**Hand-over note: robot vacuum and mop with an emptying station**

The customer moulds housings and inner parts for household appliances and wants a mid-price floor robot of its own. Buyers are families with pets and hard floors who don't want to handle dust every day. Cost matters, but it mustn't feel cheap. Volume is 30,000 sets a year. Metalwork has to be bought in, and assembly is by hand with power screwdrivers.

**The robot**
- Vacuums, sweeps and wet-mops in one pass, and finds its way in a dark house.
- Passes under furniture with 110 mm of clearance and turns between chair legs 360 mm apart.
- Crosses door sills up to 18 mm, stops at stairs and doesn't wet carpets.
- Runs three hours on a charge at its gentlest setting and is full again within eight.
- Has at least 7,500 Pa of suction at the fan on its strongest setting.
- Holds at least 180 ml of dust and 300 ml of water.

**The station**
- Charges the robot and empties its dust by itself. The owner deals with dust only after 20 full loads or more.
- Copes with a robot that arrives 5 mm to one side.
- With the robot parked, fits a niche 370 mm wide, 290 mm high and 550 mm deep. It may be drawn out for servicing.
- Runs on 230 V at no more than 560 W, from the customer's stock lead with a figure-8 plug (IEC 60320 C7).

**Both**
- Together no more than 7 kg, so that one person carries the box.
- Daily use indoors, among hair, grit and splashes.
- Household appliance safety to EN 60335.
- The owner changes brushes, pads and filter without tools. A battery change may need a screwdriver.

The designer's answer:

**Under the sofa and over the sill**

The height limit and the sill limit pull against each other, so I start there. The house may be dark, which rules out steering by camera. A laser scanner has to look out over the body, so the body gets an 82 mm rim and the turret brings the robot to 100 mm. The plan is round, 325 mm over the bumper's bands, so it can turn where it stands.

Two driven wheels sit on the centre line with a caster in front. Rigid wheels would be cheaper, but a robot with its belly 10 mm up would hang on an 18 mm sill with its wheels in the air. So each wheel rides on an arm 70 mm long that swings down 22°: 70 × sin 22° = 26 mm. With the wheel in, a spring pulls with 25 N on a lever 28 mm above the pivot, which presses the tyre down with 25 × 28 / 70 = 10 N. Hung right out, 17 N on a 24 mm lever still gives about 6 N. The gear case itself is the arm.

I allow 3.5 kg for the robot, or 3.9 kg loaded, so each wheel may carry 19 N. Rolling a 34 mm radius wheel over an 18 mm edge takes 19 N × 30 mm = 0.57 N m. The motor gives 0.007 N m, and three spur stages (12/44, 12/44, 12/48) multiply that by 53.8. After losses about 0.3 N m is left for steady driving. The board limits the current at a peak of 0.7 N m, so the sill is within reach of the torque, but not of plain grip: with both wheels at a square edge that takes a friction of 30 / 16 = 1.9, more than TPU gives. Before release the tread needs blocks deeper than 1.6 mm that hook over the edge. The last mesh then carries 0.7 / 0.0144 = 49 N. Over a 4.6 mm face at module 0.6, with a form factor near 0.33, that is about 54 MPa, close to what acetal stands. The current limit therefore protects the gears, and their life on sills needs a test.

The axle is 4 mm steel in bronze bushes. The wheel's centre is 11.7 mm from the middle of the nearer bush, so 19 N bends the axle to about 44 MPa where it steps down to 3.6 mm for the gear. The peak torque adds 76 MPa of shear there, together √(44² + 3 × 76²) = 139 MPa, under half of the 300 MPa or so at which drawn C10C yields. Doubled by the notch, the reversing bending is 88 MPa, about half of what it endures.

The side brush uses the same pinion, gears and cover. Its flat motor turns at 8,000 rpm, which gives 149 rpm at the brush. One set of gear moulds thus serves three gearboxes. The roller wants speed instead: two stages, together 8 to 1, bring 9,500 rpm down to 1,190. It sweeps rearward, up a rubber scraper and into the duct. Its housing floats on trunnions, 1° down and 5° up, and the guard's front slopes at 30° so that a sill lifts it.

**Air, water and three hours**

The bought blower is rated at 8,500 Pa and 50 W. Three hours on four cells (37 Wh) would leave 12 W for everything. Eight cells give 14.4 V × 5.2 Ah = 75 Wh, or 25 W. The mops take 2.8 W of that at their shafts and the roller up to 6.8 W. Whether the rest is enough isn't shown until losses, wheels, scanner and board are added up, with the blower well throttled, which the gentlest setting allows.

Dust and water share one container that fills the robot's rear and pulls out backward. The dust chamber is in the middle, 84 × 72 mm and 34 mm high under the filter: about 200 ml. Water chambers on both sides hold about 350 ml, with room to spare for the domes over the mop motors.

A dragged cloth would be the simple mop. With 7 N on it and friction near 0.7 it costs 5 N of the wheels' steady 2 × 0.3 / 0.034 = 18 N, and it scrubs little. Two discs turning opposite ways scrub, and much of their drag cancels. Each carries 3.5 N with a full tank: 3.5 N × 37 mm × 0.7 = 0.09 N m, against 0.12 N m from a bought worm gear motor. I build no lift for them; it would take its room from the water. An ultrasonic sensor must keep the wet robot off carpets.

**Emptying without a ramp**

The usual tray under the robot would add another moulding the size of the robot, and a climb at each docking. Instead the robot reverses under an overhang and meets a nozzle at the rear. Its flange is 58 mm wide. The container's funnel opens at 45° to about 72 mm, so it accepts 7 mm to either side and leaves 1 mm. A small ramp on the funnel's roof lifts a tail that has sunk under a full tank.

The station's 530 W turbine pulls up to 14 kPa on a 5 L bag. Over the lid's 186 mm span, each 24 mm strip sees 0.336 N/mm and a moment of 1,450 N mm. A flat 3 mm lid would cave in. Ribs 10 mm deep raise the strip's second moment from 54 to about 720 mm⁴, which leaves roughly 21 MPa and a bow of about 3 mm. The bag is filled high up through a standpipe, and flutes in the chamber's walls keep it off them.

**Materials, leads and the screwdriver line**

At 30,000 a year nearly everything is injection moulded: ABS for covers and ducts, PC-ABS where parts take knocks or carry gears, flame-retardant ABS for the station's base and the covers of turbine and battery, acetal for gears. Walls are mostly about 2 mm with 0.6° of draft, and undercuts are kept to places that a slide can reach or a window opens. The bought-in metalwork is small: headed axles and contacts, stamped leaves and a turret cap, pins, springs and screws.

On each board, only sockets with the same pin-out accept the same plug. The blower has seven poles and the main switch six, so neither can be plugged into the other's place. Leads of the same pin-out can still be exchanged; the end test has to catch that. Leads have slack at the arms, the roller housing and the bumper. Those to the bag chamber let it be held 100 mm above the shell.

The chassis is filled from above: gearboxes, wheel housings, roller unit, blower, board. The bumper goes on while the board is open for its plug. The upper housing closes the robot with eight screws from below. The station is built upward from its base. The owner unclips the roller guard, pulls off the brush, peels off the pads and lifts out the filter. The battery is behind two screws.

**Against the brief**

- Furniture: met, 100 mm. Chair legs: met, 325 mm; the side brush's bristles reach further but bend.
- Sills: missed when square. The bumper's lower edge is 15 mm up and stops against anything higher. Before release it must rise above 18 mm together with the slope under it, though the bumper then no longer feels lower things. The caster's wheel, only 18 mm across, must also give way to a larger one, tried on a square sill. The tyres need the deeper tread too. None of these changes is in the model yet: it still has the low bumper and slope, the small caster wheel and the shallow tread. A rounded 18 mm sill is to be tested.
- Dark rooms: met by the scanner. Stairs: four downward sensors, to be tested. Dry carpets: to be tested, since this depends on avoiding them.
- Three hours: to be tested against the 25 W budget. Recharging: 5.2 Ah at 1 A is 5.2 hours plus the taper, to be tested against eight.
- Suction: met by the blower's rating; at the floor it is to be tested.
- Dust and water: met, about 200 and 350 ml. Loads per bag: met, 5 / 0.2 = 25. Emptying: to be tested, also with 20 loads in the bag.
- Docking: the funnel reaches 7 mm to either side; whether the wheels' push swings the tail across is to be tested.
- Niche: met. The station is 332 mm wide at its foot and 259 mm high, and the parked set is 476 mm deep, or 494 mm with bristles pointing forward.
- Power: to be tested. The ratings add up to 555 W, 530 W for the turbine and 25 W for charging and control, before the supply's own losses. So charging must pause while the turbine runs, by the switch on the control board. The inlet is a C8, good for 2.5 A against 2.4 A. Mass: met, 6.25 kg.
- Tool-free care: met. EN 60335, and daily use among hair, grit and splashes: to be tested. Price: not costed. Assembly: mostly screws, but the tank lid is welded, gears and pins are pressed in and seals glued; the customer has yet to say whether the line can do this.

Some compromises remain. The pads are 112 mm across on 116 mm centres, so a 4 mm stripe between them stays unmopped on a straight run. That misses mopping in one pass: the discs must be staggered until their tracks overlap, and made smaller, since at this size the rear one would stick out of the body. The model doesn't have this yet. With the cord winder against a wall, the lid opens to about 93° instead of 100°. The bumper strip's six holes have only 0.3 mm of play, less than a half ring this wide will scatter, so the outer four must become slots, which aren't in the model yet. A wheel that hangs out brushes the side brush's bristles aside.

design.py (build123d, millimetres) builds the pieces and their assembly, and ends with product, the parts list, where each made piece names the folder of its shop programs. Part 1 of 4:

FILE: design.py
"""Robot vacuum and mop with a laser scanner, docked in its emptying station.

The origin lies on the floor under the robot's centre. The robot faces -y, its left side is +x.
"""
import math

from build123d import *


# ---- Mouldings and their screws
WALL = 2.2
DRAFT = 0.6
PILOT, CLEAR, BOSS = 2.3, 3.2, 6.0  # for 2.9 thread-forming screws
SMALL_PILOT, SMALL_CLEAR, SMALL_BOSS = 1.75, 2.5, 5.0  # for 2.2 thread-forming screws
PRESS, PIN_PRESS = 0.04, 0.015  # interference of shafts and bushes, and of knurled pins, in plastic
GLUE_GAP = 0.1

# ---- Robot body
BAND_R, BODY_R, BUMPER_R, RIM_R, PLATE_R = 162.5, 161.5, 160, 148.3, 143.5
BELLY, FLOOR, SEAM = 10, 12.2, 18
DECK_LOW, DECK, PLATE_TOP, RIM_TOP, HEIGHT = 74.8, 77, 79, 82, 100
BODY_FRONT, BUMPER_END = 16, 8  # the gap between them lets the bumper move
CHASSIS_R = 152.3
PANEL_ANGLE, PANEL_W, PANEL_TOP = 110, 67, 71  # angles count from the front
HOUSING_POSTS = [(82, -74), (-82, -74), (26, -126), (-26, -126), (-128, 48), (132, 34), (88, 30), (-62, 58)]
POST_TOP = 62
CONTACT_X, CONTACT_Y, CONTACT_Z = 18, 159.6, 77.2  # charging contacts
RECEIVER_X, RECEIVER_Y = 30, 155.4  # two receivers beside them steer the robot backward along the station's beam
SPEAKER_AT, SWITCH_AT, JACK_AT = (9, 35), (-13, 62), (22, 63)  # on the right panel: toward the front, height
PANEL_SEAT, PANEL_GROOVES = 156.5, [25 + 6.6 * k for k in range(5)]

# ---- Bumper
BUMPER_LOW, BUMPER_IN, BUMPER_TRAVEL, STRIP_R = 15, 157.8, 4, 159.5  # its ends slide on the strip, which keeps it from pitching
BANDS, BAND_SWEEP = (27.5, 68.5), 87
FRONT_WINDOW, SIDE_WINDOW, SIDE_WINDOW_ANGLE = (50, 16, 57), (21, 32, 47.5), 74.3  # width, height, centre height
FLAG_X, FLAG_BAR, FLAG_L = 72, -133, 8.5  # the vanes cut the bump switches' beams after 2.5 of the travel
BUMPER_SPRING_X, BUMPER_SPRING_Z, BUMPER_SPRING_SEAT, BUMPER_SPRING_L = 33, 20, -137, 16
STRIP_SCREW_R, STRIP_SCREW_ANGLES = 149.3, (-80, -53, -22, 22, 53, 80)

# ---- Turret and keys
TURRET_Y, TURRET_R, TURRET_RING_R, CAP_R, CAP_T = -25, 37, 40, 34.5, 0.5
TURRET_POST_R, TURRET_POST_ANGLES = 34.2, (0, 115, -115)
LIDAR_EARS, LIDAR_EAR_Z = [(x, TURRET_Y + y) for x in (-27, 27) for y in (-27, 27)], 68
POWER_KEY_Y, POWER_KEY_D, KEY_PAD_Y, KEY_PAD_L, KEY_PAD_W = -126, 16, -98, 34, 13
KEY_FLANGE, KEY_PLAY, KEY_STROKE = DECK - 1.3, 0.3, 0.8  # a key floats on its switch, which trips after 0.25
KEY_SWITCHES = [(0, POWER_KEY_Y), (0, KEY_PAD_Y - 10), (0, KEY_PAD_Y + 10)]

# ---- Gear sets, module 0.6
MODULE, SHIFT, BACKLASH, GEAR_W = 0.6, 0.3, 0.12, 4
PINION, WHEEL_TEETH, OUTPUT_TEETH = 12, 44, 48
ROLLER_TEETH = (48, 20, 40)
GEAR_2_X = MODULE * (PINION + OUTPUT_TEETH) / 2
GEAR_1_X = GEAR_2_X + MODULE * (PINION + WHEEL_TEETH) / 2
MOTOR_X = GEAR_1_X + MODULE * (PINION + WHEEL_TEETH) / 2
ROLLER_GEAR_X = MODULE * (ROLLER_TEETH[1] + ROLLER_TEETH[2]) / 2
ROLLER_MOTOR_X = ROLLER_GEAR_X + MODULE * (PINION + ROLLER_TEETH[0]) / 2
GEAR_LEVELS, CASE_H, ROLLER_CASE_H, CASE_WALL = (2.6, 7.1, 11.6), 17, 12.5, 1.8
CASE_ROOM = [(0, 15.6), (GEAR_1_X, 14.4), (MOTOR_X, 11.2)]  # place and radius
ROLLER_CASE_ROOM = [(0, 13.2), (ROLLER_GEAR_X, 15.6), (ROLLER_MOTOR_X, 11.2)]
CASE_EARS = [(-19.2, 0), (MOTOR_X + 10.4, 10.4), (MOTOR_X + 10.4, -10.4)]
ROLLER_CASE_EARS = [(ROLLER_GEAR_X, 19.6), (ROLLER_GEAR_X, -19.6)]
MOTOR_SHAFT, MOTOR_BOSS, MOTOR_SCREWS = 2.3, 10, 8  # face of a 360-series motor
AXLE_D, AXLE_SEAT, AXLE_TIP, AXLE_HEX, AXLE_HEAD = 4, 3.6, 3, 6, 4  # stepped, so that the knurled seat, 3.8 over its crests, passes through the first bush
WHEEL_AXLE, BRUSH_AXLE = (11.3, 23.4, 28), (5.8, 17.9, 22.5)  # from the head: start and end of the knurl, length
BUSH_D, BUSH_L, BUSH_TOP = 8, 3, 4.2
DRIVE_BEARING, DRIVE_BEARING_Z, ROLLER_GEAR_Z = (18, 12, 4), -1.2, 3.3  # 6701-2RS at the roller's driven end

# ---- Wheels and caster
WHEEL_X, WHEEL_R, WHEEL_W, WHEEL_RIM_R = 110, 34, 16, 30.5
ARM_X, ARM_L, ARM_DROP, NECK_T = 119, 70, 22, 5.4
PIVOT_LUGS = [(99.1, -ARM_L - 1.2), (126.5, -ARM_L - 0.8)]
ARM_STOP = WHEEL_R + CASE_ROOM[0][1] + CASE_WALL
STRUT_AT, WELL_ROOF = (125, -79), ARM_STOP + 0.4  # a strut of the wheel housing props the outer lug's post against the spring
LIFT_SWITCH_AT, LIFT_SWITCH_Z = (81.3, -58), FLOOR - 0.8  # the motor's tail presses its lever when the wheel hangs out
LEVER_TIP, LEVER_T = (66, 28), 3.4  # the lever stands in the plane of the arm's neck, between the lugs, so that the spring doesn't turn the wheel aside
SPRING_ANCHOR, ANCHOR_TOP = (136, 19), 66.4
WELL_TOP, WELL_FEET = 20, [(94.5, -31), (110, 42.5), (147.5, 2)]
CASTER_Y, CASTER_R, CASTER_TRAIL, CASTER_ROOF = -118, 9, 6, 23.5
STEM_D, STEM_TIP_D, STEM_PLAY, STEM_STEP, STEM_TOP = 8, 6, 0.25, 40, 48  # the caster's stem is guided at both ends, and its step takes the weight

# ---- Brushes and air path
BRUSH_AT, BRUSH_R, BRUSH_ANGLE, BRUSH_CASE_Z, BRUSH_SEAT = (-88, -98), 82, 220, 33.2, 10.5
BRUSH_EARS = [(36, 19.3), (71.5, -3), (-20.3, -7)]  # the axle stands between the three screws, which take the push that fits the brush
ROLLER_Y, ROLLER_R, ROLLER_HALF, ROLLER_DRIVE_ANGLE = -8, 19, 78, 25
FLOAT_Y, FLOAT_Z, FLOAT_ANGLE, FLOAT_DROP = 57, 29, 5, 1  # on a level floor the roller unit rests on its bristles, 1 degree off its lower stop
GUARD_TOP, GUARD_CATCH_X, GUARD_STOP_X, SCRAPER_HALF = 7, 55, 38, 70
SKID_Y, SKID_L, SKID_ANGLE = -26, 9.2, 30  # the guard's front rises to the belly, so that a sill lifts the roller unit
DRIVE_LUG_L = 8  # the lug for the gearbox's lower screw reaches down through a notch in the guard
DUCT_HALF, DUCT_LOW, DUCT_TOP, DUCT_END = 25, 19, 39, 68.6
BLOWER_AT, BLOWER_R, BLOWER_LOW, BLOWER_TOP = (32, 33), 33, 47, 59
BLOWER_EARS, SEAT_POSTS, SEAT_Z = [(69.5, 27), (-5.5, 39)], [(-31, 28), (52, 61), (62, 22)], 42
NOZZLE_Y, NOZZLE_W = 54, 22

# ---- Battery, board and sensors
BATTERY_Y, BATTERY_L, BATTERY_W, BATTERY_SCREW_X = -58.5, 135, 37, 74
BOARD_Z, BOARD_T = 58, 1.6
BOARD_OUTLINE = [(-72, -60), (-72, -119), (-18, -119), (-18, -134), (18, -134), (18, -119), (72, -119), (72, -60)]
BOARD_SCREWS, BOARD_RESTS = [(-64, -66), (64, -66), (12, -95), (64, -112)], [(-38, -117.3), (26, -110), (-24, -72), (24, -72), (0, -130.5)]
ROBOT_PLUGS = {  # JST series and poles, x, y and turn of each socket; on each board only sockets of one pin-out take the same plug
    "right wheel": ("PH6", -51.5, -65, 0), "roller": ("XH2", -39, -64.6, 0), "container": ("PH5", -27.5, -65, 0), "lidar": ("ZH4", -15, -65, 0),
    "blower": ("XH7", 0.25, -65, 0), "main switch": ("XH6", 20.2, -65, 0), "battery": ("VH3", 50, -59.7, 180),
    "left wheel": ("PH6", 67, -79, 90), "contacts": ("PH2", 67, -91.5, 90), "left cliff": ("PH3", 67, -101, 90),
    "jack": ("PH2", -67, -75, 90), "speaker": ("ZH2", -67, -83.5, 90), "right cliff": ("PH3", -67, -93, 90), "dock": ("PH4", -67, -104, 90),
    "left front": ("PH4", 52, -114, 0), "carpet": ("PH3", 40, -114, 0), "bumper": ("ZH5", 26, -114, 0), "side brush": ("XH2", -25, -114, 0), "right front": ("PH4", -37, -114, 0)}
JST = {"ZH": (1.5, 3, 3.5, 4.5, 5.6), "PH": (2, 3.9, 4.5, 6, 8), "XH": (2.5, 4.9, 5.75, 7, 9.8), "VH": (3.96, 3.9, 16.4, 7.5, 8.5)}  # pitch, length beyond the pins, width, height, height with the plug; VH lies flat
CLIFF_SENSORS, CARPET_SENSOR = [(15, -140), (-15, -140), (112, -82), (-112, -82)], (42, -98)  # one pair runs 28 ahead of the caster, the other 82 ahead of the wheels
BUMP_SWITCH_Y, BIN_PLUG_X = -122, -45

# ---- Dust and water container
BIN_FRONT, BIN_HALF, BIN_R = 71, 128.5, 161
BIN_LOW, TUB_LOW, TUB_TOP, BIN_TOP = 12.2, 17.2, 70, 72.4
DUST_HALF, DUST_BACK, FILTER_Z = 42, 145, 53.5
FILTER_INSET, SEAL_W, SEAL_END, COVER_CATCH_X, COVER_CATCH_Z = 1.5, 2, 3, -22, 62  # foam 2 wide fills the gap round filter and cover
COVER_ARM_Y = BIN_FRONT - 0.7
PORT_W, PORT_H, INLET_Z, PORT_Z = 34, 16, 29, 33
THROAT_HALF, THROAT_Y = 30, 151  # a funnel of 45 degrees takes the station's nozzle from 7 aside to 1
ROOF_RAMP = 3  # the funnel's roof rides up on the nozzle when a full tank has let the tail sink
FLAP_HINGE, FLAP_T, STUD_X = PORT_H / 2 + 0.25, 2.2, 10
MOP_X, MOP_Y, MOP_R, MOP_LOW, MOP_SHAFT_END, MOP_HEX = 58, 89, 56, 4, 7.4, 6
DRAIN_R, DRAIN_D, DRAINS, HOOK_T = 38.5, 12, 12, 1
VALVE_AT, FILL_AT, BIN_SCREWS = (82, 120), (92, 100), [(58, 132), (120, 82)]
LATCH_FLOOR, LATCH_TRAVEL, BARB_Y = 54, 3, (153.6, 158)

# ---- Station
STATION_HALF, STATION_FRONT, STATION_BACK, STATION_CORNER = 162, 88, 300, 30
SHELL_TOP, BAND_TOP, STATION_H = 250, 256, 259
SHELL_WALL, SHELL_DRAFT, FOOT_H = 2.4, 0.9, 2.2
OVERHANG_Z, SKIRT_SLOPE, SKIRT_Y = 117.5, 18, 249
RIBBED_HALF, RIBBED_DEPTH, RIB_PITCH, LIGHT_Z = 56, 3.5, 6, 132.5
GRIP_Y, GRIP_Z, GRIP_W, GRIP_H, GRIP_DEPTH = 235, 176, 58, 93, 13
BASE_HALF, BASE_FRONT, BASE_TOP, DOCK_R = 161.3, 123, 125, 167.5
RECESS_HALF, RECESS_Y, WINDER_Y, WINDER_HOLES = 46, 281, 311, (53, 85.5)
HINGE_X, HINGE_W, HINGE_Y, HINGE_Z, APRON_HALF, APRON_LOW, LID_ANGLE = 55, 20, 296.4, 252.4, 77, 239, 100
CHAMBER_HALF, CHAMBER_FRONT, CHAMBER_BACK, CHAMBER_LOW = 150, 101, 287, 127
PARTITION_X, LEAD_NOTCH_Y = -39, 220
STIFFENER_PITCH, LID_RIB_H, FLOOR_RIB_H = 24, 10, 9  # ribs of lid and chamber against the turbine's 14 kPa
FLUTE_X, FLUTE_Y, FLUTE_W, FLUTE_DEPTH, FLUTE_TOP = (36, 84), 185, 20, 6, 248  # flutes stiffen its walls and hold the bag off them
HOLDER_W, RAIL_LOW, HOLDER_TOP, MOUTH_Z, MOUTH_D, COLLAR_W, COLLAR_T = 45.6, 190, 240, 217, 35, 54, 2  # the bag is filled high up, from behind
CAGE_D, CAGE_TOP, LID_CATCH = 81, 147, (120, 94.6)
CHAMBER_SCREWS = [(132, 150), (-132, 150), (132, 222), (PARTITION_X, 240)]
TURBINE_AT, RISER_Y, FRAGRANCE_AT = (-105, 228), 254, (90, 228)
DUCT_FRONT, DUCT_SCREWS, LEAF_SCREW_Y, LEAF_Z = 171.5, [(30, 190), (-30, 190)], 182, 57
SUPPLY_AT, CONTROL_AT, RELAY_AT, ELECTRICS_Z = (100, 262), (88, 192), (44, 250), 13
RELAY_SCREWS = [(RELAY_AT[0], RELAY_AT[1] + y) for y in (-22, 22)]
CONTROL_SIZE, CONTROL_SCREWS, SUPPLY_SCREWS = (70, 50), (62, 42), (69.9, 44.5)
STATION_PLUGS = {"supply": ("XH3", 16, 20, 0), "contacts": ("XH2", -30, -7, 90), "relay": ("PH2", -30, 8, 90),
                 "beacon": ("PH2", -18, -20, 0), "light": ("PH2", -6, -20, 0), "lid": ("PH3", 7, -20, 0), "bag": ("PH3", 17, -20, 0)}
STATION_SOCKETS = {"PH2": "Station connector"} | {kind: f"Station {kind} connector" for kind in ("PH3", "XH2", "XH3")}
INLET_AT, BEACON_Z, BAG_SWITCH_AT, LID_MAGNET_AT = (0, 12.5), CONTACT_Z, (22, 229.7), (80, 94)
LID_SENSOR_AT = (LID_MAGNET_AT[0] + 5, LID_MAGNET_AT[1])  # the magnet stands over one blade of the reed
VENT_LOW, VENT_PITCH, VENT_ROWS = 8, 11, 5
VENT_TOP = VENT_LOW + VENT_PITCH * VENT_ROWS - 1.6
SIDE_PEGS, FRONT_PEGS = [(242, 9), (180, 9), (180, 72), (242, 52)], [(x, z) for x in (-45, 45) for z in (235, 140)]
PEG_D, PEG_CLEAR = 4, 5  # a panel is bonded by its back; its first two pegs locate it


def tan(degrees):
    return math.tan(math.radians(degrees))


def round_from_front(r, angle, centre=(0, 0)):
    return centre[0] + r * math.sin(math.radians(angle)), centre[1] - r * math.cos(math.radians(angle))


def both(*points):
    """Each point and its mirror image on the other side."""
    return [(s * p[0], *p[1:]) for p in points for s in (1, -1)]


def grid(centre, size):
    return [(centre[0] + i * size[0] / 2, centre[1] + j * size[1] / 2) for i in (-1, 1) for j in (-1, 1)]


# ---- Sketches
def disc(d, *places):
    with BuildSketch() as outline:
        with Locations(*(places or [(0, 0)])):
            Circle(d / 2)
    return outline.sketch


def rect(u0, u1, v0, v1, r=0):
    with BuildSketch() as outline:
        with Locations(((u0 + u1) / 2, (v0 + v1) / 2)):
            if r:
                RectangleRounded(abs(u1 - u0), abs(v1 - v0), r)
            else:
                Rectangle(abs(u1 - u0), abs(v1 - v0))
    return outline.sketch


def rects(w, h, *places, r=0):
    return [rect(u - w / 2, u + w / 2, v - h / 2, v + h / 2, r) for u, v in places]


def oval(w, h, place=(0, 0)):
    with BuildSketch() as outline:
        with Locations(place):
            SlotOverall(max(w, h), min(w, h), rotation=0 if w > h else 90)
    return outline.sketch


def hexagon(flats):
    with BuildSketch() as outline:
        RegularPolygon(flats / 2, 6, major_radius=False)
    return outline.sketch


def poly(*corners):
    """A polygon; a third number rounds that corner."""
    points = [c[:2] for c in corners]
    if sum(a[0] * b[1] - a[1] * b[0] for a, b in zip(points, points[1:] + points[:1])) < 0:
        points.reverse()
    with BuildSketch() as outline:
        Polygon(*points, align=None)
        for u, v, r in (c for c in corners if len(c) > 2):
            fillet(outline.vertices().sort_by_distance((u, v, 0))[0], r)
    return outline.sketch


def rounded(sketch, r, *corners):
    """The sketch with the corners nearest to these points rounded."""
    with BuildSketch() as outline:
        add(sketch)
        fillet([outline.vertices().sort_by_distance((*c, 0))[0] for c in corners], r)
    return outline.sketch


def hull(circles, more=0):
    """The band round circles (x, radius) that stand in a row."""
    circles = [(x, r + more) for x, r in circles]
    sides = []
    for (x0, r0), (x1, r1) in zip(circles, circles[1:]):
        c = (r0 - r1) / (x1 - x0)
        sides.append([(x + r * c, r * math.sqrt(1 - c * c)) for x, r in ((x0, r0), (x1, r1))])
    with BuildSketch() as outline:
        with BuildLine():
            for s in (1, -1):
                for a, b in sides:
                    Line((a[0], s * a[1]), (b[0], s * b[1]))
                for (_, a), (b, _), (_, r) in zip(sides, sides[1:], circles[1:]):
                    RadiusArc((a[0], s * a[1]), (b[0], s * b[1]), s * r)
            for (x, y), tip in ((sides[0][0], circles[0][0] - circles[0][1]), (sides[-1][1], sum(circles[-1]))):
                ThreePointArc((x, y), (tip, 0), (x, -y))
        make_face()
    return outline.sketch


def teeth(count, shift=0, gap_first=False):
    """A spur gear of 20 degrees pressure angle, with a tooth or a gap on +x."""
    pitch = MODULE * count / 2
    base, tip, root = pitch * math.cos(math.radians(20)), pitch + MODULE * (1 + shift), pitch - MODULE * (1.25 - shift)
    involute = lambda r: math.tan(a := math.acos(min(base / r, 1))) - a
    half = lambda r: (MODULE * (math.pi / 2 + 2 * shift * tan(20)) - BACKLASH / 2) / (2 * pitch) + involute(pitch) - involute(r)
    start = max(base, root)
    flank = [start, (2 * start + tip) / 3, tip]
    at = lambda r, k, side: (r * math.cos(a := 2 * math.pi * (k + gap_first / 2) / count + side * half(r)), r * math.sin(a))
    edges = []
    for k in range(count):
        edges += [Edge.make_three_point_arc(*(at(r, k, side) for r in flank)) for side in (-1, 1)]
        edges += [Edge.make_line(at(tip, k, -1), at(tip, k, 1)), Edge.make_line(at(root, k, 1), at(root, k + 1, -1))]
        if start > root:
            edges += [Edge.make_line(at(root, k, side), at(start, k, side)) for side in (-1, 1)]
    with BuildSketch() as outline:
        make_face(edges)
    return outline.sketch


# ---- Features. Sketches lie in (x, y) along Z, in (y, z) along X and in (x, z) along Y.
def drafted(sketches, start, end, draft=DRAFT, along="Z"):
    """Extrusions from start to end that narrow by the draft angle."""
    plane, way = {"Z": (Plane.XY, 1), "X": (Plane.YZ, 1), "Y": (Plane.XZ, -1)}[along]
    run, solids = plane.z_dir * (end - start) * way, []
    for sketch in sketches if isinstance(sketches, list) else [sketches]:
        for face in sketch.faces():
            foot = plane.offset(start * way)
            solid = Solid.extrude(face.moved(foot.location), run)
            if draft:
                sides = [f for f in solid.faces() if abs(f.normal_at().dot(plane.z_dir)) < 0.5]
                solid = solid.draft(sides, Plane(foot.origin, z_dir=run), draft)
            solids.append(solid)
    return solids


def pad(sketches, start, end, draft=DRAFT, along="Z"):
    add(drafted(sketches, start, end, draft, along))


def pocket(sketches, start, end, draft=DRAFT, along="Z"):
    add(drafted(sketches, start, end, draft, along), mode=Mode.SUBTRACT)


def common(solids, clips):
    """What the solids have in common with the clips."""
    return [s for solid in solids for clip in clips if (shared := solid & clip) for s in shared.solids()]


def holes(d, places, start, end, along="Z"):
    pocket(disc(d, *places), start, end, 0, along)


def tapered(d, places, start, end):
    """Slender round posts or core pins along Z, d across at the start, that narrow by the draft angle."""
    foot, tip = (d / 2, start), (d / 2 - abs(end - start) * tan(DRAFT), end)
    with BuildSketch() as profile:
        with BuildLine():
            Bezier(foot, tip)
            Polyline(tip, (0, end), (0, start), foot)
        make_face()
    post = Solid.revolve(profile.face().moved(Plane.XZ.location), 360, Axis.Z)
    return [post.moved(Pos(*place)) for place in places]


def cored(d, places, mouth, bottom):
    """Deep holes, with the draft that their core pins need."""
    add(tapered(d, places, mouth, bottom), mode=Mode.SUBTRACT)


def countersunk(places, face):
    """Holes through a 2 mm cover under the robot, for flush screws."""
    holes(SMALL_CLEAR, places, face + 2, face)
    pocket(disc(4.2, *places), face, face + 0.9, 45)


def seat(shape, mouth, bottom, grip=2.9):
    """A press fit: parallel at the bottom, with a lead-in from the mouth. shape(more) is its outline, so much larger."""
    land = bottom + math.copysign(grip, mouth - bottom)
    pocket(shape(0), land, bottom, 0)
    pocket(shape(0.1 + 2 * abs(mouth - land) * tan(DRAFT)), mouth, land)


def turned(*corners, sweep=360, start=0):
    """A profile of (radius, z) revolved about Z."""
    return Solid.revolve(poly(*corners).face().moved(Plane.XZ.location).rotate(Axis.Z, start), sweep, Axis.Z)


def bosses(places, start, end, small=False, depth=None):
    """Screw bosses, their pilot holes cored down to the wall."""
    add(tapered((SMALL_BOSS if small else BOSS) + 2 * abs(end - start) * tan(DRAFT), places, start, end))
    holes(SMALL_PILOT if small else PILOT, places, end, end - math.copysign(depth, end - start) if depth else start)


def posts(places, under, top):
    """Tall screw posts on a floor, cored from its underside."""
    grow = 2 * (top - under) * tan(DRAFT)
    add(tapered(7.2 + grow, places, under + 1, top))
    cored(4.2 + grow, places, under, top - 9)
    holes(PILOT, places, top, top - 9)


# ======== Robot: chassis and covers
STRIP_SCREWS = [round_from_front(STRIP_SCREW_R, a) for a in STRIP_SCREW_ANGLES]
BRUSH_SCREWS = [(BRUSH_AT[0] + x, BRUSH_AT[1] - y) for x, y in BRUSH_EARS]
TURRET_POSTS = [round_from_front(TURRET_POST_R, a, (0, TURRET_Y)) for a in TURRET_POST_ANGLES]
BAY_TOP = FLOOR + BATTERY_W + 1
RIM_EDGE = [(RIM_R + 0.8, RIM_TOP), (RIM_R + 0.2, RIM_TOP - 0.6)]  # the rim's broken inner edge


def panel_place(side):
    """Where a side panel stands: its +x points outward."""
    return Rot(0, 0, side * PANEL_ANGLE - 90)


def well_outline(side, inset=0):
    """The wheel well: wheel inboard, gear case outboard."""
    corners = [(98.5 + inset, -36), (98.5 + inset, 38 - inset), (122 - inset, 38 - inset), (122 - inset, 26.5 - inset), (143 - inset, 26.5 - inset), (143 - inset, -36)]
    return poly(*[(side * x, y - 10 * bool(inset) * (y == -36)) for x, y in corners])


def wheel_openings():
    corners = [(101, -41), (101, 35.6), (119.6, 35.6), (119.6, 24), (140.6, 24), (140.6, -48), (138.6, -55), (118.4, -55), (118.4, -41)]
    return [poly(*[(s * x, y) for x, y in corners]) for s in (1, -1)]


def sill_clip():
    return drafted([rect(s * (BIN_HALF + 0.5), s * 170, BODY_FRONT, 110) for s in (1, -1)], BELLY, SEAM, -DRAFT)


def pivot_holes(side):
    return drafted(disc(3.1, (-ARM_L, WHEEL_R)), side * 95, side * 135, 0, "X")


def make_chassis():
    with BuildPart() as chassis:
        pad(disc(2 * CHASSIS_R), FLOOR, BELLY, 3)
        lip = BUMPER_LOW - 0.4
        add(turned((CHASSIS_R - 2, FLOOR), (CHASSIS_R, FLOOR), (CHASSIS_R + 0.1, lip), (CHASSIS_R - 1.8, lip), sweep=194, start=173))
        # sills under the side panels, with a groove for each panel's tongue
        sill = turned((150, BELLY), (157, BELLY), (BODY_R + 0.4, 14.5), (BODY_R + 0.5, SEAM), (159.8, SEAM), (159.6, 15.2), (156.4, FLOOR), (150, FLOOR))
        add([(sill & clip).solid() for clip in sill_clip()])
        pad([panel_place(s) * ((disc(314.6) - disc(311)) & rect(140, 170, -26, 26)) for s in (1, -1)], FLOOR - 1, SEAM, 1)
        # bulkhead of the container's bay
        pad([rect(s * 54, s * 128, 68.4, BIN_FRONT + 0.1) for s in (1, -1)], FLOOR, 42, 0.55)
        pocket([oval(14, 120, (x, MOP_Y + 53)) for x in (MOP_X, -MOP_X)], FLOOR, BELLY, 0)
        pocket([oval(9, 40, (x, y + 15.5)) for x, y in both(VALVE_AT)], FLOOR, BELLY, 0)
        # wheel wells, with lugs for the arms' pins
        pad([well_outline(s) - well_outline(s, 2) for s in (1, -1)], FLOOR, WELL_TOP)
        bosses(both(*WELL_FEET), FLOOR, WELL_TOP, depth=8.4)
        pocket(wheel_openings(), FLOOR, BELLY, 0)
        pad(rects(4.1, 8, *both(*PIVOT_LUGS)), FLOOR, WHEEL_R + 4)
        inner, outer = [(x, y - 6.5) for x, y in PIVOT_LUGS]
        pad(rects(2.2, 7, *both(inner)), FLOOR, 28)  # gussets and a cross wall against the springs' pull
        pad(rects(2.8, 7, *both(outer)), FLOOR, WHEEL_R + 3)
        pad([rect(s * inner[0], s * STRUT_AT[0], -78.2, -76.2) for s in (1, -1)], FLOOR, 27)
        posts(both(STRUT_AT), BELLY, WELL_ROOF)
        pocket(rects(6, 13, *both(LIFT_SWITCH_AT)), FLOOR, LIFT_SWITCH_Z, 0)
        add(pivot_holes(1) + pivot_holes(-1), mode=Mode.SUBTRACT)
        pad(rects(14, 2, *both((128, -58))), FLOOR, 14.3)  # lower stops of the arms
        # opening, rest and trunnion saddles of the roller housing
        pocket(poly((-97.6, -26), (-83, -26), (-83, -36.7), (86, -36.7), (86, -20), (96.5, -20), (96.5, 4), (86, 4), (86, 20), (-71, 20), (-71, 31), (-97.6, 31)), FLOOR, BELLY, 0)
        pad(rect(-20, 20, 24, 26), FLOOR, DUCT_LOW - (FLOAT_Y - 24) * tan(FLOAT_DROP))
        pad(rects(4, 11, *both((DUCT_HALF + 2.4, FLOAT_Y))), FLOOR, FLOAT_Z + 2.3)
        pocket(oval(4.7, 14, (FLOAT_Y, FLOAT_Z + 4.7)), -32, 32, 0, "X")
        posts(SEAT_POSTS, BELLY, SEAT_Z)
        pad(rect(124, 126.2, NOZZLE_Y - 10, NOZZLE_Y + 10), FLOOR, BLOWER_LOW - 2.6)  # under the exhaust duct
        # battery bay, open from below
        pad(rects(BATTERY_L + 6, BATTERY_W + 6, (0, BATTERY_Y), r=4), FLOOR, BAY_TOP + WALL)
        bosses(both((BATTERY_SCREW_X, BATTERY_Y)), BELLY + 1, 16, small=True, depth=6)
        bosses(BOARD_SCREWS[:2], BAY_TOP + 1, BOARD_Z, depth=6.9)
        pocket(rects(BATTERY_L + 1.8, BATTERY_W + 1.8, (0, BATTERY_Y), r=2), BELLY, BAY_TOP)
        pocket(rect(42, 58, -53, -42, 2), BAY_TOP + WALL, BAY_TOP, 0)
        posts(BOARD_SCREWS[2:], BELLY, BOARD_Z)
        pad(rects(7, 2.6, *BOARD_RESTS[:2]), FLOOR, BOARD_Z)
        pad(rects(7, 1.6, *BOARD_RESTS[2:4]), BAY_TOP + WALL, BOARD_Z)
        # caster well, with the bumper's stop on its front
        pad(disc(36.4, (0, CASTER_Y)), FLOOR, CASTER_ROOF + WALL)
        pad(disc(STEM_D + 2 * WALL, (0, CASTER_Y)), CASTER_ROOF + WALL, STEM_STEP + WALL)
        pad(disc(STEM_TIP_D + 2 * WALL, (0, CASTER_Y)), STEM_STEP + WALL, STEM_TOP - STEM_PLAY)
        pad(rects(7, 2, BOARD_RESTS[4]), CASTER_ROOF + WALL, BOARD_Z)
        pad(rect(-1.1, 1.1, -BUMPER_IN + BUMPER_TRAVEL, CASTER_Y - 17), lip, 22)
        pad(rect(-1.2, 1.2, -151, CASTER_Y - 17), FLOOR, lip)
        pocket(disc(32, (0, CASTER_Y)), BELLY, CASTER_ROOF)
        pocket(disc(STEM_D + STEM_PLAY, (0, CASTER_Y)), CASTER_ROOF, STEM_STEP)
        pocket(disc(STEM_TIP_D + STEM_PLAY, (0, CASTER_Y)), STEM_STEP, STEM_TOP)
        # bumper: spring seats with their tongues, side guides, switch pockets, strip
        seats = both((BUMPER_SPRING_X, BUMPER_SPRING_SEAT))
        pad([rect(x - 5, x + 5, y - 0.1, y + 2.2) for x, y in seats], FLOOR, BUMPER_SPRING_Z + 5)
        pocket([rect(x - 2.6, x + 2.6, y - 10.5, y + 0.3) for x, y in seats], BELLY, BUMPER_SPRING_Z - 1)
        pad([poly((x - 2, y + 1), (x - 2, y - 8), (x - 1, y - 10), (x + 1, y - 10), (x + 2, y - 8), (x + 2, y + 1)) for x, y in seats], BUMPER_SPRING_Z - 1, BUMPER_SPRING_Z + 1, 0)
        pad(rects(6.6, 2.4, *both((154, -2))), lip, 19)
        pad(rects(15.4, 10.4, *both((FLAG_X, BUMP_SWITCH_Y))), FLOOR, 14.6)
        pocket(rects(12.2, 7.2, *both((FLAG_X, BUMP_SWITCH_Y))), 14.6, FLOOR, 0)
        pocket(rects(6.4, 8, *both((FLAG_X - 4.5, FLAG_BAR - 3.6))), BUMPER_LOW, BELLY, 0)
        bosses(STRIP_SCREWS, BELLY + 1, 14.6, small=True, depth=4.6)
        # side brush seat and sensor pockets
        holes(13, [BRUSH_AT], FLOOR, BELLY)
        bosses(BRUSH_SCREWS, FLOOR, BRUSH_CASE_Z - CASE_H, small=True, depth=6.2)
        pad(rects(19.4, 10.4, *CLIFF_SENSORS) + [disc(17.6, CARPET_SENSOR)], FLOOR, 17)
        pocket(rects(16.3, 7.3, *CLIFF_SENSORS) + [disc(14.3, CARPET_SENSOR)], 17, FLOOR)
        pocket(rects(13, 5, *CLIFF_SENSORS) + [disc(12, CARPET_SENSOR)], FLOOR, BELLY, 0)
        # posts that the upper housing is screwed to from below
        add(tapered(11, HOUSING_POSTS, FLOOR, POST_TOP))
        cored(7.3, HOUSING_POSTS, BELLY, POST_TOP - 2)
        holes(CLEAR, HOUSING_POSTS, POST_TOP, POST_TOP - 2)
    return chassis.part


def key_outlines(more):
    return [disc(POWER_KEY_D + 2 * more, (0, POWER_KEY_Y)), oval(KEY_PAD_W + 2 * more, KEY_PAD_L + 2 * more, (0, KEY_PAD_Y))]


def contact_seats():
    places = both((CONTACT_X, CONTACT_Z))
    eyes = drafted(disc(4 + GLUE_GAP, *both((RECEIVER_X, CONTACT_Z))), 165, RECEIVER_Y, 0, "Y")
    return drafted(disc(7, *places), 165, CONTACT_Y, 0, "Y") + drafted(disc(3 + GLUE_GAP, *places), CONTACT_Y, 156, 0, "Y") + eyes


def make_upper_housing():
    with BuildPart() as housing:
        # raised rim and skirt behind the bumper
        top = BODY_R - 0.2
        add(turned((140, DECK_LOW), (RIM_R + 2, DECK_LOW), (RIM_R + 2.2, RIM_TOP - 2), (top - WALL - 0.6, RIM_TOP - 2), (top - WALL, RIM_TOP - 2.6), (BODY_R - 1.7, SEAM), (BODY_R + 0.5, SEAM),
                   (top, RIM_TOP, 2.5), *RIM_EDGE, (RIM_R, DECK), (140, DECK), sweep=180))
        inside = turned((146, SEAM), (BODY_R - 0.6, SEAM), (top - 1, RIM_TOP - 1.2), (RIM_R + 1, RIM_TOP - 1.2), (RIM_R + 1, DECK - 1), (145.3, DECK - 1), sweep=180)
        add([s for wall in drafted(rect(-170, 170, BODY_FRONT - 5, BODY_FRONT + 1.6), SEAM, RIM_TOP, -DRAFT) for s in (inside & wall).solids()])
        pocket(rect(-175, 175, -5, BODY_FRONT), SEAM, RIM_TOP + 1, -DRAFT)
        pad(disc(2 * PLATE_R - 0.4), DECK_LOW, DECK, 0)
        # openings for the container and the side panels
        pocket(rect(-BIN_HALF - 1, BIN_HALF + 1, 60, 175), SEAM, BIN_TOP + 0.4)
        pocket([panel_place(s) * rect(150, 170, -PANEL_W / 2 - 0.7, PANEL_W / 2 + 0.7) for s in (1, -1)], SEAM, PANEL_TOP)
        pad([panel_place(s) * ((disc(314.2) - disc(311)) & rect(140, 170, -26, 26)) for s in (1, -1)], RIM_TOP - 1.5, PANEL_TOP + 0.5, 1)
        pad(rect(-7, 7, BARB_Y[1] + 0.1, 160), RIM_TOP - 1.5, BIN_TOP + 0.4)  # catch for the container's latch
        bosses(HOUSING_POSTS, DECK_LOW, POST_TOP)
        # scanner, turret and keys
        holes(61, [(0, TURRET_Y)], DECK, DECK_LOW)
        bosses(LIDAR_EARS, DECK_LOW, LIDAR_EAR_Z, small=True)
        holes(SMALL_CLEAR, TURRET_POSTS, DECK, DECK_LOW)
        pad(key_outlines(2.7), DECK_LOW, DECK_LOW - 1, 0)
        pocket(key_outlines(1.3), DECK, KEY_FLANGE - KEY_STROKE, 0)
        pocket(key_outlines(-0.5), DECK, DECK_LOW - 1, 0)
        add(contact_seats(), mode=Mode.SUBTRACT)
    return housing.part


def make_top_plate():
    with BuildPart() as plate:
        pad(disc(2 * PLATE_R), DECK, PLATE_TOP, 1)
        chamfer(plate.edges().group_by(Axis.Z)[-1], 0.5)
        holes(2 * TURRET_R + 1, [(0, TURRET_Y)], PLATE_TOP, DECK)
        pocket(key_outlines(0.2), PLATE_TOP, DECK, 0)
    return plate.part


def bumper_inside(z):
    return BUMPER_IN - (z - BUMPER_LOW) * tan(DRAFT)


def bumper_windows():
    """The front window is drawn along y, the side windows along x."""
    w, h, z = FRONT_WINDOW
    cuts = drafted(oval(w + 1.6, h + 1.6, (0, z)), -163, -153, 7, "Y")
    w, h, z = SIDE_WINDOW
    y = round_from_front(BUMPER_R, SIDE_WINDOW_ANGLE)[1]
    return cuts + [s for side in (1, -1) for s in drafted(rects(w + 1.2, h + 1.6, (y, z), r=9.5), side * 160, side * 146, 7, "X")]


def make_bumper():
    with BuildPart() as bumper:
        flange = DECK_LOW - 0.2  # slides under the deck
        add(turned((BUMPER_IN, BUMPER_LOW), (BUMPER_R - 0.8, BUMPER_LOW), (BUMPER_R, BUMPER_LOW + 1.5), (BUMPER_R, RIM_TOP, 3.5), *RIM_EDGE, (RIM_R, flange), (141.2, flange),
                   (141.2, flange - 2), (RIM_R + 2, flange - 2), (RIM_R + 2.2, RIM_TOP - 2), (bumper_inside(RIM_TOP - 3) - 1, RIM_TOP - 2), (bumper_inside(RIM_TOP - 3), RIM_TOP - 3), sweep=200, start=170))
        pocket(rect(-175, 175, BUMPER_END, 40), BUMPER_LOW, RIM_TOP + 1, -DRAFT)
        # two raised bands that run out toward the ends
        run_out = drafted(rounded(disc(2 * BAND_R + 2) & poly((-BAND_R - 3, -175), (BAND_R + 3, -175), (BAND_R + 3, -30), (BUMPER_R - 1.2, -7), (-BUMPER_R + 1.2, -7), (-BAND_R - 3, -30)), 2, (159, -7), (-159, -7)), 0, RIM_TOP, 0)[0]
        for z in BANDS:
            band = turned((BUMPER_R - 1, z - 5.6), (BAND_R, z - 1.6, 2), (BAND_R, z + 1.8, 1), (BUMPER_R - 1, z + 5.6), sweep=2 * BAND_SWEEP + 4, start=268 - BAND_SWEEP)
            add((band & run_out).solids())
        add(turned((RIM_R - 1, RIM_TOP - 2.6), (RIM_R + 3, RIM_TOP + 0.1), (RIM_R - 1, RIM_TOP + 0.1), sweep=34, start=253), mode=Mode.SUBTRACT)  # finger scoop
        # spring pads, and vanes with the bars that the strip's pegs hold back
        room = turned((130, BUMPER_LOW), (BUMPER_IN + 1, BUMPER_LOW), (BUMPER_IN + 0.5, RIM_TOP - 1.5), (RIM_R + 1, RIM_TOP - 1.5), (RIM_R + 1, flange - 1), (130, flange - 1))
        ribs = [rect(x - 3, x + 3, -165, BUMPER_SPRING_SEAT - BUMPER_SPRING_L - 0.06) for x in (BUMPER_SPRING_X, -BUMPER_SPRING_X)]
        ribs += [poly(*[(s * (FLAG_X + x), FLAG_BAR + y) for x, y in [(0.6, -14), (0.6, FLAG_L), (-0.6, FLAG_L), (-0.6, 1.2), (-6, 1.2), (-6, 0), (-0.6, 0), (-0.6, -14)]]) for s in (1, -1)]
        add([(rib & room).solid() for rib in drafted(ribs, BUMPER_LOW, RIM_TOP, -0.55)])
        add(bumper_windows(), mode=Mode.SUBTRACT)
    return bumper.part


def make_bumper_strip():
    with BuildPart() as strip:
        add(turned((145.6, BELLY - 2), (153.4, BELLY - 2), (STRIP_R - 0.1, BUMPER_LOW - 0.8), (STRIP_R, BUMPER_LOW), (156.6, BUMPER_LOW), (152.5, BELLY), (145.6, BELLY), sweep=176, start=182))
        pad(rects(5, 3.3, *both((FLAG_X - 4.5, FLAG_BAR - 1.65))), BELLY - 2, 19, 0.5)
        countersunk(STRIP_SCREWS, BELLY - 2)
        pocket(wheel_openings(), BELLY, BELLY - 2, 0)
    return strip.part


def sensor_window(w, h, z):
    """A dark pane behind the bumper's opening, +x outward, with a frame for the sensor."""
    low, high = z - h / 2 - 2.5, z + h / 2 + 2.5
    with BuildPart() as window:
        add(turned((bumper_inside(low), low), (bumper_inside(high), high), (bumper_inside(high) - 1.5, high), (bumper_inside(low) - 1.5, low), sweep=30, start=-15))
        add(drafted(rects(w + 5, h + 4, (0, z), r=7), 140, 165, 0, "X"), mode=Mode.INTERSECT)
        pad(rects(12.6, 12.6, (0, z), r=1.5), 156.3, 153.5, 1, "X")
        pocket(rects(10.1, 10.1, (0, z)), 153.5, 155.6, 0, "X")
    return window.part


def make_front_window():
    return sensor_window(*FRONT_WINDOW)


def make_side_window():
    return sensor_window(*SIDE_WINDOW)


def panel_blank():
    """A side panel, +x outward, with a tongue above and below."""
    lean = lambda z: (z - SEAM) * 0.7 / (RIM_TOP - SEAM)
    out = BODY_R + 0.3
    top = PANEL_TOP - 0.2
    with BuildPart() as panel:
        add(turned((out, SEAM + 0.1), (out - lean(top), top - 0.1), (159.1, top), (159.1, DECK_LOW - 0.1), (157.3, DECK_LOW), (157.3, top - 2), (out - 2.2 - lean(top), top - 3.5),
                   (out - 2.2, SEAM + 3.5), (157.5, SEAM + 2), (157.5, 15.4), (159.4, 15.45), (159.4, SEAM), sweep=30, start=-15))
        add(drafted(rect(-PANEL_W / 2, PANEL_W / 2, 0, RIM_TOP), 150, 165, DRAFT, "X"), mode=Mode.INTERSECT)
    return panel.part


def make_exhaust_grille():
    with BuildPart() as grille:
        add(panel_blank())
        pocket([oval(55, 3.4, (0, 23 + 6.2 * k)) for k in range(8)], 163, 154, 2, "X")
    return grille.part


def make_switch_panel():
    with BuildPart() as panel:
        add(panel_blank())
        slots = [oval(48, 3.8, (3, z)) for z in PANEL_GROOVES]
        skin = turned((BODY_R - 1, SEAM), (165, SEAM), (165, 60), (BODY_R - 1.4, 60), sweep=30, start=-15)
        add([(s & skin).solid() for s in drafted(slots, 163, 154, 2, "X")], mode=Mode.SUBTRACT)
        # seats of the speaker, the main switch and the charging jack
        behind = turned((140, SEAM), (BODY_R - 1.6, SEAM), (BODY_R - 2, PANEL_TOP), (140, PANEL_TOP), sweep=30, start=-15)
        seats = [disc(28, SPEAKER_AT) - disc(24.4, SPEAKER_AT), disc(4.6, *[(SWITCH_AT[0] + u, SWITCH_AT[1]) for u in (-13, 13)]), disc(10, JACK_AT)]
        add([(s & behind).solid() for start, collar in zip((PANEL_SEAT - 1, PANEL_SEAT - 3, PANEL_SEAT - 3), seats) for s in drafted(collar, start, 163, -1, "X")])
        pocket([oval(48, 2.8, (3, z)) & disc(24, SPEAKER_AT) for z in PANEL_GROOVES[:4]], 163, 154, 0, "X")
        holes(SMALL_PILOT, [(SWITCH_AT[0] + u, SWITCH_AT[1]) for u in (-13, 13)], PANEL_SEAT - 3, PANEL_SEAT + 2, "X")
        pocket(rects(20.2, 11.2, SWITCH_AT, r=1.5), 163, 155, along="X")
        pocket(disc(7.2, JACK_AT), PANEL_SEAT - 3, PANEL_SEAT + 1, along="X")
        holes(4.2, [JACK_AT], PANEL_SEAT + 1, 163, "X")
        pocket(disc(11, JACK_AT), PANEL_SEAT + 4.5, PANEL_SEAT + 2, 52, "X")  # dished for the plug
    return panel.part

def make_turret_guard():
    roof = HEIGHT - CAP_T
    with BuildPart() as guard:
        add(turned((0, roof - 2), (TURRET_R - 2.7, roof - 2), (TURRET_R - 2.1, roof - 2.6), (TURRET_R - 2, 92), (TURRET_R, 92), (TURRET_R - 0.1, roof - 1.2), (CAP_R + 0.7, HEIGHT), (CAP_R + 0.1, HEIGHT), (CAP_R + 0.1, roof), (0, roof)))
        add(turned((TURRET_R + 0.5, PLATE_TOP), (TURRET_RING_R, PLATE_TOP), (TURRET_RING_R - 0.1, PLATE_TOP + 2), (TURRET_R + 1.5, PLATE_TOP + 4), (TURRET_R + 0.4, PLATE_TOP + 4)))
        post = drafted(rect(31.7, TURRET_R - 0.6, -2, 2), DECK, roof - 1.5, -DRAFT)
        gusset = drafted(poly((36, PLATE_TOP), (TURRET_R + 1.4, PLATE_TOP), (TURRET_R + 1.2, PLATE_TOP + 4), (TURRET_R - 0.3, 92.5), (36, 92.5)), -1.7, 1.7, 0, "Y")
        for a in TURRET_POST_ANGLES:
            add([solid.rotate(Axis.Z, a - 90) for solid in post + gusset])
        cored(SMALL_PILOT, [round_from_front(TURRET_POST_R, a) for a in TURRET_POST_ANGLES], DECK, DECK + 6.5)
    return guard.part


def make_turret_cap():
    with BuildPart() as cap:
        pad(disc(2 * CAP_R), 0, CAP_T, 0)
    return cap.part


def key(which, stems):
    switch_top = BOARD_Z + BOARD_T + 5
    with BuildPart() as cap:
        pad(key_outlines(1)[which], KEY_FLANGE, DECK - KEY_PLAY, 0)
        pad(key_outlines(0)[which], DECK - KEY_PLAY, PLATE_TOP + 0.6, 1)
        chamfer(cap.edges().group_by(Axis.Z)[-1], 0.4)
        pocket(key_outlines(-1.5)[which], KEY_FLANGE, PLATE_TOP - 1, 1)
        pad(disc(2.8, *stems), PLATE_TOP - 1, switch_top)
        if which:  # the status light shines through here
            holes(1.6, [(0, KEY_PAD_Y)], PLATE_TOP + 0.6, PLATE_TOP - 1)
    return cap.part


def make_power_key():
    return key(0, KEY_SWITCHES[:1])


def make_key_pad():
    return key(1, KEY_SWITCHES[1:])


def make_battery_cover():
    with BuildPart() as cover:
        pad(rects(BATTERY_L + 20, BATTERY_W + 5, (0, BATTERY_Y), r=6), BELLY, BELLY - 2, 2)
        pad(rects(BATTERY_L + 1.2, BATTERY_W + 1.2, (0, BATTERY_Y), r=2)[0] - rects(BATTERY_L - 1.8, BATTERY_W - 1.8, (0, BATTERY_Y), r=1)[0], BELLY, FLOOR + 0.8, 1)
        pad(rects(1.4, BATTERY_W - 1, *[(x, BATTERY_Y) for x in (-40, 0, 40)]), BELLY, FLOOR + 0.8, 1)
        countersunk(both((BATTERY_SCREW_X, BATTERY_Y)), BELLY - 2)
    return cover.part


def make_main_board():
    with BuildPart() as board:
        pad(poly(*[(*corner, 1.5) for corner in BOARD_OUTLINE]), 0, BOARD_T, 0)
        holes(CLEAR, BOARD_SCREWS, 0, BOARD_T)
        _, x, y, _ = ROBOT_PLUGS["battery"]
        holes(1.7, [(x + k * JST["VH"][0], y - 6.8) for k in (-1, 0, 1)], 0, BOARD_T)  # pins of the battery's socket
    return board.part


CONTACT_PROFILE = [(0, -4.5), (1.2, -4.5), (1.5, -4.2), (1.5, 0), (2.9, 0), (2.9, 1), (2.4, 1.5), (0, 1.5)]


def make_charging_contact():
    with BuildPart() as contact:
        add(turned(*CONTACT_PROFILE))
    return contact.part


# ======== Gearboxes: z runs from the motor's face to the cover, x from the output to the motor
def case_tub(room, height, motor_x):
    pad(hull(room, CASE_WALL), height, 0)
    pocket(hull(room), height, 2)
    holes(MOTOR_BOSS + 0.1, [(motor_x, 0)], 2, 0)
    holes(2.8, [(motor_x, MOTOR_SCREWS), (motor_x, -MOTOR_SCREWS)], 2, 0)


def bush_seat(inside, outside):
    """The bush goes in from the gear's side, up to a lip that takes the axle's thrust."""
    holes(AXLE_D + 0.6, [(0, 0)], inside, outside)
    seat(lambda more: disc(BUSH_D - PRESS + more), inside, inside + math.copysign(BUSH_L, outside - inside), 2.4)


def gear_case():
    """The tub that the wheel arms and the side brush have in common."""
    with BuildPart() as case:
        case_tub(CASE_ROOM, CASE_H, MOTOR_X)
        pad(disc(SMALL_BOSS + 0.2, *CASE_EARS), CASE_H, CASE_H - 7)
        cored(SMALL_PILOT, CASE_EARS, CASE_H, CASE_H - 7)
        pad(disc(BUSH_D + 3.6), 2, BUSH_TOP)
        bush_seat(BUSH_TOP, 0)
        pad(disc(4.8, (GEAR_1_X, 0)), 2, GEAR_LEVELS[0] - 0.2, 0)
        pad(disc(4.8, (GEAR_2_X, 0)), 2, GEAR_LEVELS[1] - 0.2, 1.5)
        holes(2 - PIN_PRESS, [(GEAR_1_X, 0)], GEAR_LEVELS[0], 0)
        seat(lambda more: disc(2 - PIN_PRESS + more, (GEAR_2_X, 0)), 0, GEAR_LEVELS[1] - 0.2)
    return case.part


def wheel_arm(up):
    """A gear case with a pivot eye and the spring's lever."""
    x, y = LEVER_TIP
    corners = [(MOTOR_X - 14, 12), (MOTOR_X + 6.5, 9), (MOTOR_X + 6.5, 13, 2), (x + 3, 19), (x + 3, y + 3, 2.5), (x - 3, y + 3, 2.5), (x - 3, 23, 3)]
    lever = poly(*[(u, up * v, *r) for u, v, *r in corners]) - hull(CASE_ROOM, 0.8)
    with BuildPart() as arm:
        add(gear_case())
        pad(disc(7.2, (ARM_L, 0)), NECK_T, -17.8)
        pad(rect(MOTOR_X + 11.8, ARM_L, -3.4, 3.4), NECK_T, 0, 1)
        pad([rect(MOTOR_X + 11.8, MOTOR_X + 13.6, -3.4, 3.4), lever & hull(CASE_ROOM, CASE_WALL + 0.6)], NECK_T, CASE_H, 1)
        seat(lambda more: disc(3 - PIN_PRESS + more, (ARM_L, 0)), NECK_T, -7.6)
        cored(3.4, [(ARM_L, 0)], -17.8, -7.6)
        pad(lever, NECK_T, NECK_T - LEVER_T)
        holes(2.4, [(x, up * y)], NECK_T, NECK_T - LEVER_T)
    return arm.part


def make_left_wheel_arm():
    return wheel_arm(-1)


def make_right_wheel_arm():
    return wheel_arm(1)


def make_brush_gear_case():
    with BuildPart() as case:
        add(gear_case())
        pad((rect(32, 40, 10, 22.5, 3) + rect(60, 74.8, -6.2, 0.2, 3) + rect(-23.5, -8, -10.2, -3.8, 3)) - hull(CASE_ROOM, 0.8), CASE_H, CASE_H - 2, 0)
        holes(SMALL_CLEAR, BRUSH_EARS, CASE_H, CASE_H - 2)
    return case.part


def make_gear_cover():
    with BuildPart() as cover:
        pad(hull(CASE_ROOM, CASE_WALL) + disc(SMALL_BOSS + 0.2, *CASE_EARS), CASE_H, CASE_H + 2, 0)
        pad(hull(CASE_ROOM, -0.1) - hull(CASE_ROOM, -1.1), CASE_H, CASE_H - 0.5, 0)  # lapped seam
        pad(disc(BUSH_D + 3.6), CASE_H + 2, CASE_H + 4)
        pad(disc(5, (GEAR_1_X, 0)), CASE_H, GEAR_LEVELS[0] + 9.7, 1.5)
        bush_seat(CASE_H, CASE_H + 4)
        holes(2.05, [(GEAR_2_X, 0)], CASE_H + 2, CASE_H)
        seat(lambda more: disc(2.05 + more, (GEAR_1_X, 0)), CASE_H + 2, GEAR_LEVELS[0] + 9.7)
        holes(SMALL_CLEAR, CASE_EARS, CASE_H + 2, CASE_H)
    return cover.part


def make_pinion():
    with BuildPart() as pinion:
        pad(teeth(PINION, SHIFT), 0, 4.4, 0)
        holes(MOTOR_SHAFT - PRESS, [(0, 0)], 4.4, 0)
    return pinion.part


def web(count, hub, start, end):
    """Cores a gear out between hub and rim."""
    pocket(disc(MODULE * count - 5.4) - disc(hub), start, end, 2)


def compound_gear(large, small, shift):
    with BuildPart() as gear:
        pad(teeth(large, -SHIFT, True), 0, GEAR_W, 0)
        pad(teeth(small, shift), GEAR_W, 9.5, 0)
        web(large, 5.6, 0, 2)
        if small > PINION:
            pocket(disc(8) - disc(4.6), 9.5, 4.5, 1)
        holes(2.1, [(0, 0)], 9.5, 0)
    return gear.part


def make_compound_gear():
    return compound_gear(WHEEL_TEETH, PINION, SHIFT)


def make_roller_compound_gear():
    return compound_gear(ROLLER_TEETH[0], ROLLER_TEETH[1], 0)


def make_output_gear():
    with BuildPart() as gear:
        pad(teeth(OUTPUT_TEETH, -SHIFT, True), GEAR_LEVELS[2], GEAR_LEVELS[2] + 4.6, 0)
        web(OUTPUT_TEETH, 7.6, GEAR_LEVELS[2] + 4.6, GEAR_LEVELS[2] + 2.4)
        pad(disc(7.4), GEAR_LEVELS[2], BUSH_TOP + 0.1)
        pad(disc(7), GEAR_LEVELS[2] + 4.6, CASE_H - 0.1, 0)
        for mouth in (CASE_H, BUSH_TOP):  # the axle comes from either side
            seat(lambda more: disc(AXLE_SEAT - PRESS + more), mouth, (CASE_H + BUSH_TOP) / 2, 4.5)
    return gear.part


def axle_shank(start, end, length):
    journal, knurl, tip = AXLE_D / 2, AXLE_SEAT / 2, AXLE_TIP / 2
    return [(journal, 0), (journal, start - 0.35), (knurl, start), (knurl, end), (tip, end + 0.5), (tip, length - 0.4), (tip - 0.4, length), (0, length)]


def stepped_axle(steps):
    with BuildPart() as axle:
        add(turned((0, 0), *axle_shank(*steps)))
        pad(hexagon(AXLE_HEX), 0, -AXLE_HEAD, 0)
    return axle.part


def make_axle():
    return stepped_axle(WHEEL_AXLE)


def make_brush_axle():
    return stepped_axle(BRUSH_AXLE)


# ======== Wheels and caster
def make_wheel():
    """z points outboard; the axle's head lies in the hexagon."""
    half = WHEEL_W / 2
    with BuildPart() as wheel:
        pad(disc(2 * WHEEL_RIM_R), half, -half)
        pocket(disc(2 * WHEEL_RIM_R - 4.4), -half, half - WALL)
        pad(disc(11), half - WALL, -2)
        pad(disc(7.6), half, half + 0.8, 0)
        pad([Rot(0, 0, 60 * k + 30) * rect(4.8, WHEEL_RIM_R - 1.5, -0.75, 0.75) for k in range(6)], half - WALL, -1)
        seat(lambda more: hexagon(AXLE_HEX - PRESS + more), -2, 2)
        seat(lambda more: disc(AXLE_D - PRESS + more), 2, half + 0.8)
    return wheel.part


def make_tyre():
    half = WHEEL_W / 2
    with BuildPart() as tyre:
        pad(disc(2 * WHEEL_R), 0, half, 1)
        pad(disc(2 * WHEEL_R), 0, -half, 1)
        for end, phase in ((half, 0), (-half, 7.5)):  # staggered tread blocks
            pocket([Rot(0, 0, 15 * k + phase + 3.75) * rect(WHEEL_R - 1.6, WHEEL_R + 2, -1.5, 1.5) for k in range(24)], end, end / 8, 1)
        pocket(disc(2 * WHEEL_RIM_R), half, -half)
    return tyre.part


def wheel_housing(side):
    with BuildPart() as housing:
        tall = lambda inset: rect(side * (98.5 + inset), side * (122 - inset), -36 - 5 * inset, 38 - inset)
        x, y = side * STRUT_AT[0], STRUT_AT[1]
        pad(well_outline(side), WELL_TOP, WELL_ROOF + 2)
        pad(tall(0), WELL_TOP, 72)
        pad(disc(8.4, *[(side * x, y) for x, y in WELL_FEET]) + [rect(side * x0, side * x1, y0, y1) for x0, x1, y0, y1 in ((94.5, 99, -35.2, -26.8), (105.8, 114.2, 37, 42.5), (142, 147.5, -2.2, 6.2))], WELL_TOP, WELL_TOP + 2, 0)
        pocket(well_outline(side, 2), WELL_TOP, WELL_ROOF)
        pocket(tall(2), WELL_TOP, 70)
        pad(rect(side * 133, side * 136, -5, 5), WELL_ROOF, ARM_STOP, 0)  # upper stop of the arm
        # ribbed strut to the pivot's post, outboard of the spring's lever
        strut = [(0.6, -34), (0.6, y + 8), (-4.4, y + 3, 3), (-4.4, y - 4.4, 4), (3, y - 4.4, 4), (10, y + 7, 4), (10, -34)]
        pad(poly(*[(x + side * u, *rest) for u, *rest in strut]), WELL_ROOF, WELL_ROOF + 2, 0)
        pad(rect(x + side * 8.2, x + side * 9.8, y + 8, -22), WELL_ROOF + 2, WELL_ROOF + 5.5, 1)
        holes(CLEAR, [(x, y)], WELL_ROOF + 2, WELL_ROOF)
        holes(CLEAR, [(side * x, y) for x, y in WELL_FEET], WELL_TOP + 2, WELL_TOP)
        bosses([(side * SPRING_ANCHOR[0], SPRING_ANCHOR[1])], ARM_STOP + 2, ANCHOR_TOP, depth=10.2)  # the spring's hook goes round it, under a washer head
    return housing.part


def make_left_wheel_housing():
    return wheel_housing(1)


def make_right_wheel_housing():
    return wheel_housing(-1)


def caster_pin_hole():
    return drafted(disc(2 - PIN_PRESS, (CASTER_TRAIL, CASTER_R)), -10, 10, 0, "X")


def make_caster_fork():
    with BuildPart() as fork:
        pad(disc(30), CASTER_ROOF - 2.7, CASTER_ROOF - 0.5, 0)
        pad(disc(STEM_D), CASTER_ROOF - 0.5, STEM_STEP)
        pad(disc(STEM_TIP_D), STEM_STEP, STEM_TOP)
        cheek = poly((-7, CASTER_ROOF - 2.7), (11, CASTER_ROOF - 2.7), (CASTER_TRAIL + 3.5, CASTER_R - 3.5, 2.5), (CASTER_TRAIL - 3.5, CASTER_R - 3.5, 2.5))
        for side in (1, -1):
            add((drafted(cheek, side * 5, side * 10, 0, "X")[0] & drafted(rect(side * 6.15, side * 8.9, -14, 14), CASTER_ROOF - 2.7, 0)[0]).solid())
        add(caster_pin_hole(), mode=Mode.SUBTRACT)
        cored(STEM_D - 4, [(0, 0)], CASTER_ROOF - 2.7, STEM_STEP - 2)
        holes(PILOT, [(0, 0)], STEM_TOP, STEM_STEP - 2)
    return fork.part


def make_caster_wheel():
    with BuildPart() as wheel:
        half = [(1.05, 6), (2.8, 6), (3, 1), (6.6, 1), (6.8, 5.5), (8, 5.5), (CASTER_R - 0.2, 3)]
        add(turned(*half, (CASTER_R, 0), *[(r, -z) for r, z in reversed(half)]))
    return wheel.part


# ======== Side brush
def bristle_tuft():
    with BuildPart() as tuft:
        pad(poly((30, 3), (44, 3), (BRUSH_R, 0), (BRUSH_R, 1.4), (44, 4.6), (30, 4.6)), -1.3, 1.3, 0, "Y")
    return tuft.part


def make_brush_hub():
    with BuildPart() as hub:
        add(turned((0, 4.7), (4.4, 4.7), (5.4, 5.7), (8.6, 5.7), (8.8, 1.8), (10.9, 1.8), (11, 3.8), (10.9, 5.8), (9, 7.7), (5.4, 7.7), (5.3, 11.7), (0, 11.7)))
        for k in range(3):
            arm = Rot(0, 0, 120 * k)
            pad(arm * rect(9.5, 42, -2.4, 2.4, 0.5), 3.8, 5.7, 2)
            pad(arm * rect(9.5, 42, -2.4, 2.4, 0.5), 3.8, 1.9, 2)
            add(arm * bristle_tuft(), mode=Mode.SUBTRACT)
        # a bead with a lead-in stretches over the axle's head and closes behind it
        pocket(hexagon(AXLE_HEX - 2 * PRESS), BRUSH_SEAT, BRUSH_SEAT - AXLE_HEAD, 0)
        pocket(hexagon(AXLE_HEX - 0.5), 11.7, BRUSH_SEAT, 0)
        pocket(hexagon(AXLE_HEX + 0.3), 11.7, 10.9, 30)
    return hub.part


# ======== Roller unit
ROLLER_DRIVE = Plane((-ROLLER_HALF - 2, ROLLER_Y, ROLLER_R), (0, math.cos(math.radians(ROLLER_DRIVE_ANGLE)), math.sin(math.radians(ROLLER_DRIVE_ANGLE))), (-1, 0, 0)).location
ROLLER_DRIVE_SCREWS = [tuple((ROLLER_DRIVE * Pos(*ear)).position)[1:] for ear in ROLLER_CASE_EARS]
CATCH_Z, CORE_END, DRIVE_PILOT = {-1: 21, 1: 18}, 70.5, 20.6  # the front catches stand higher, on the skid
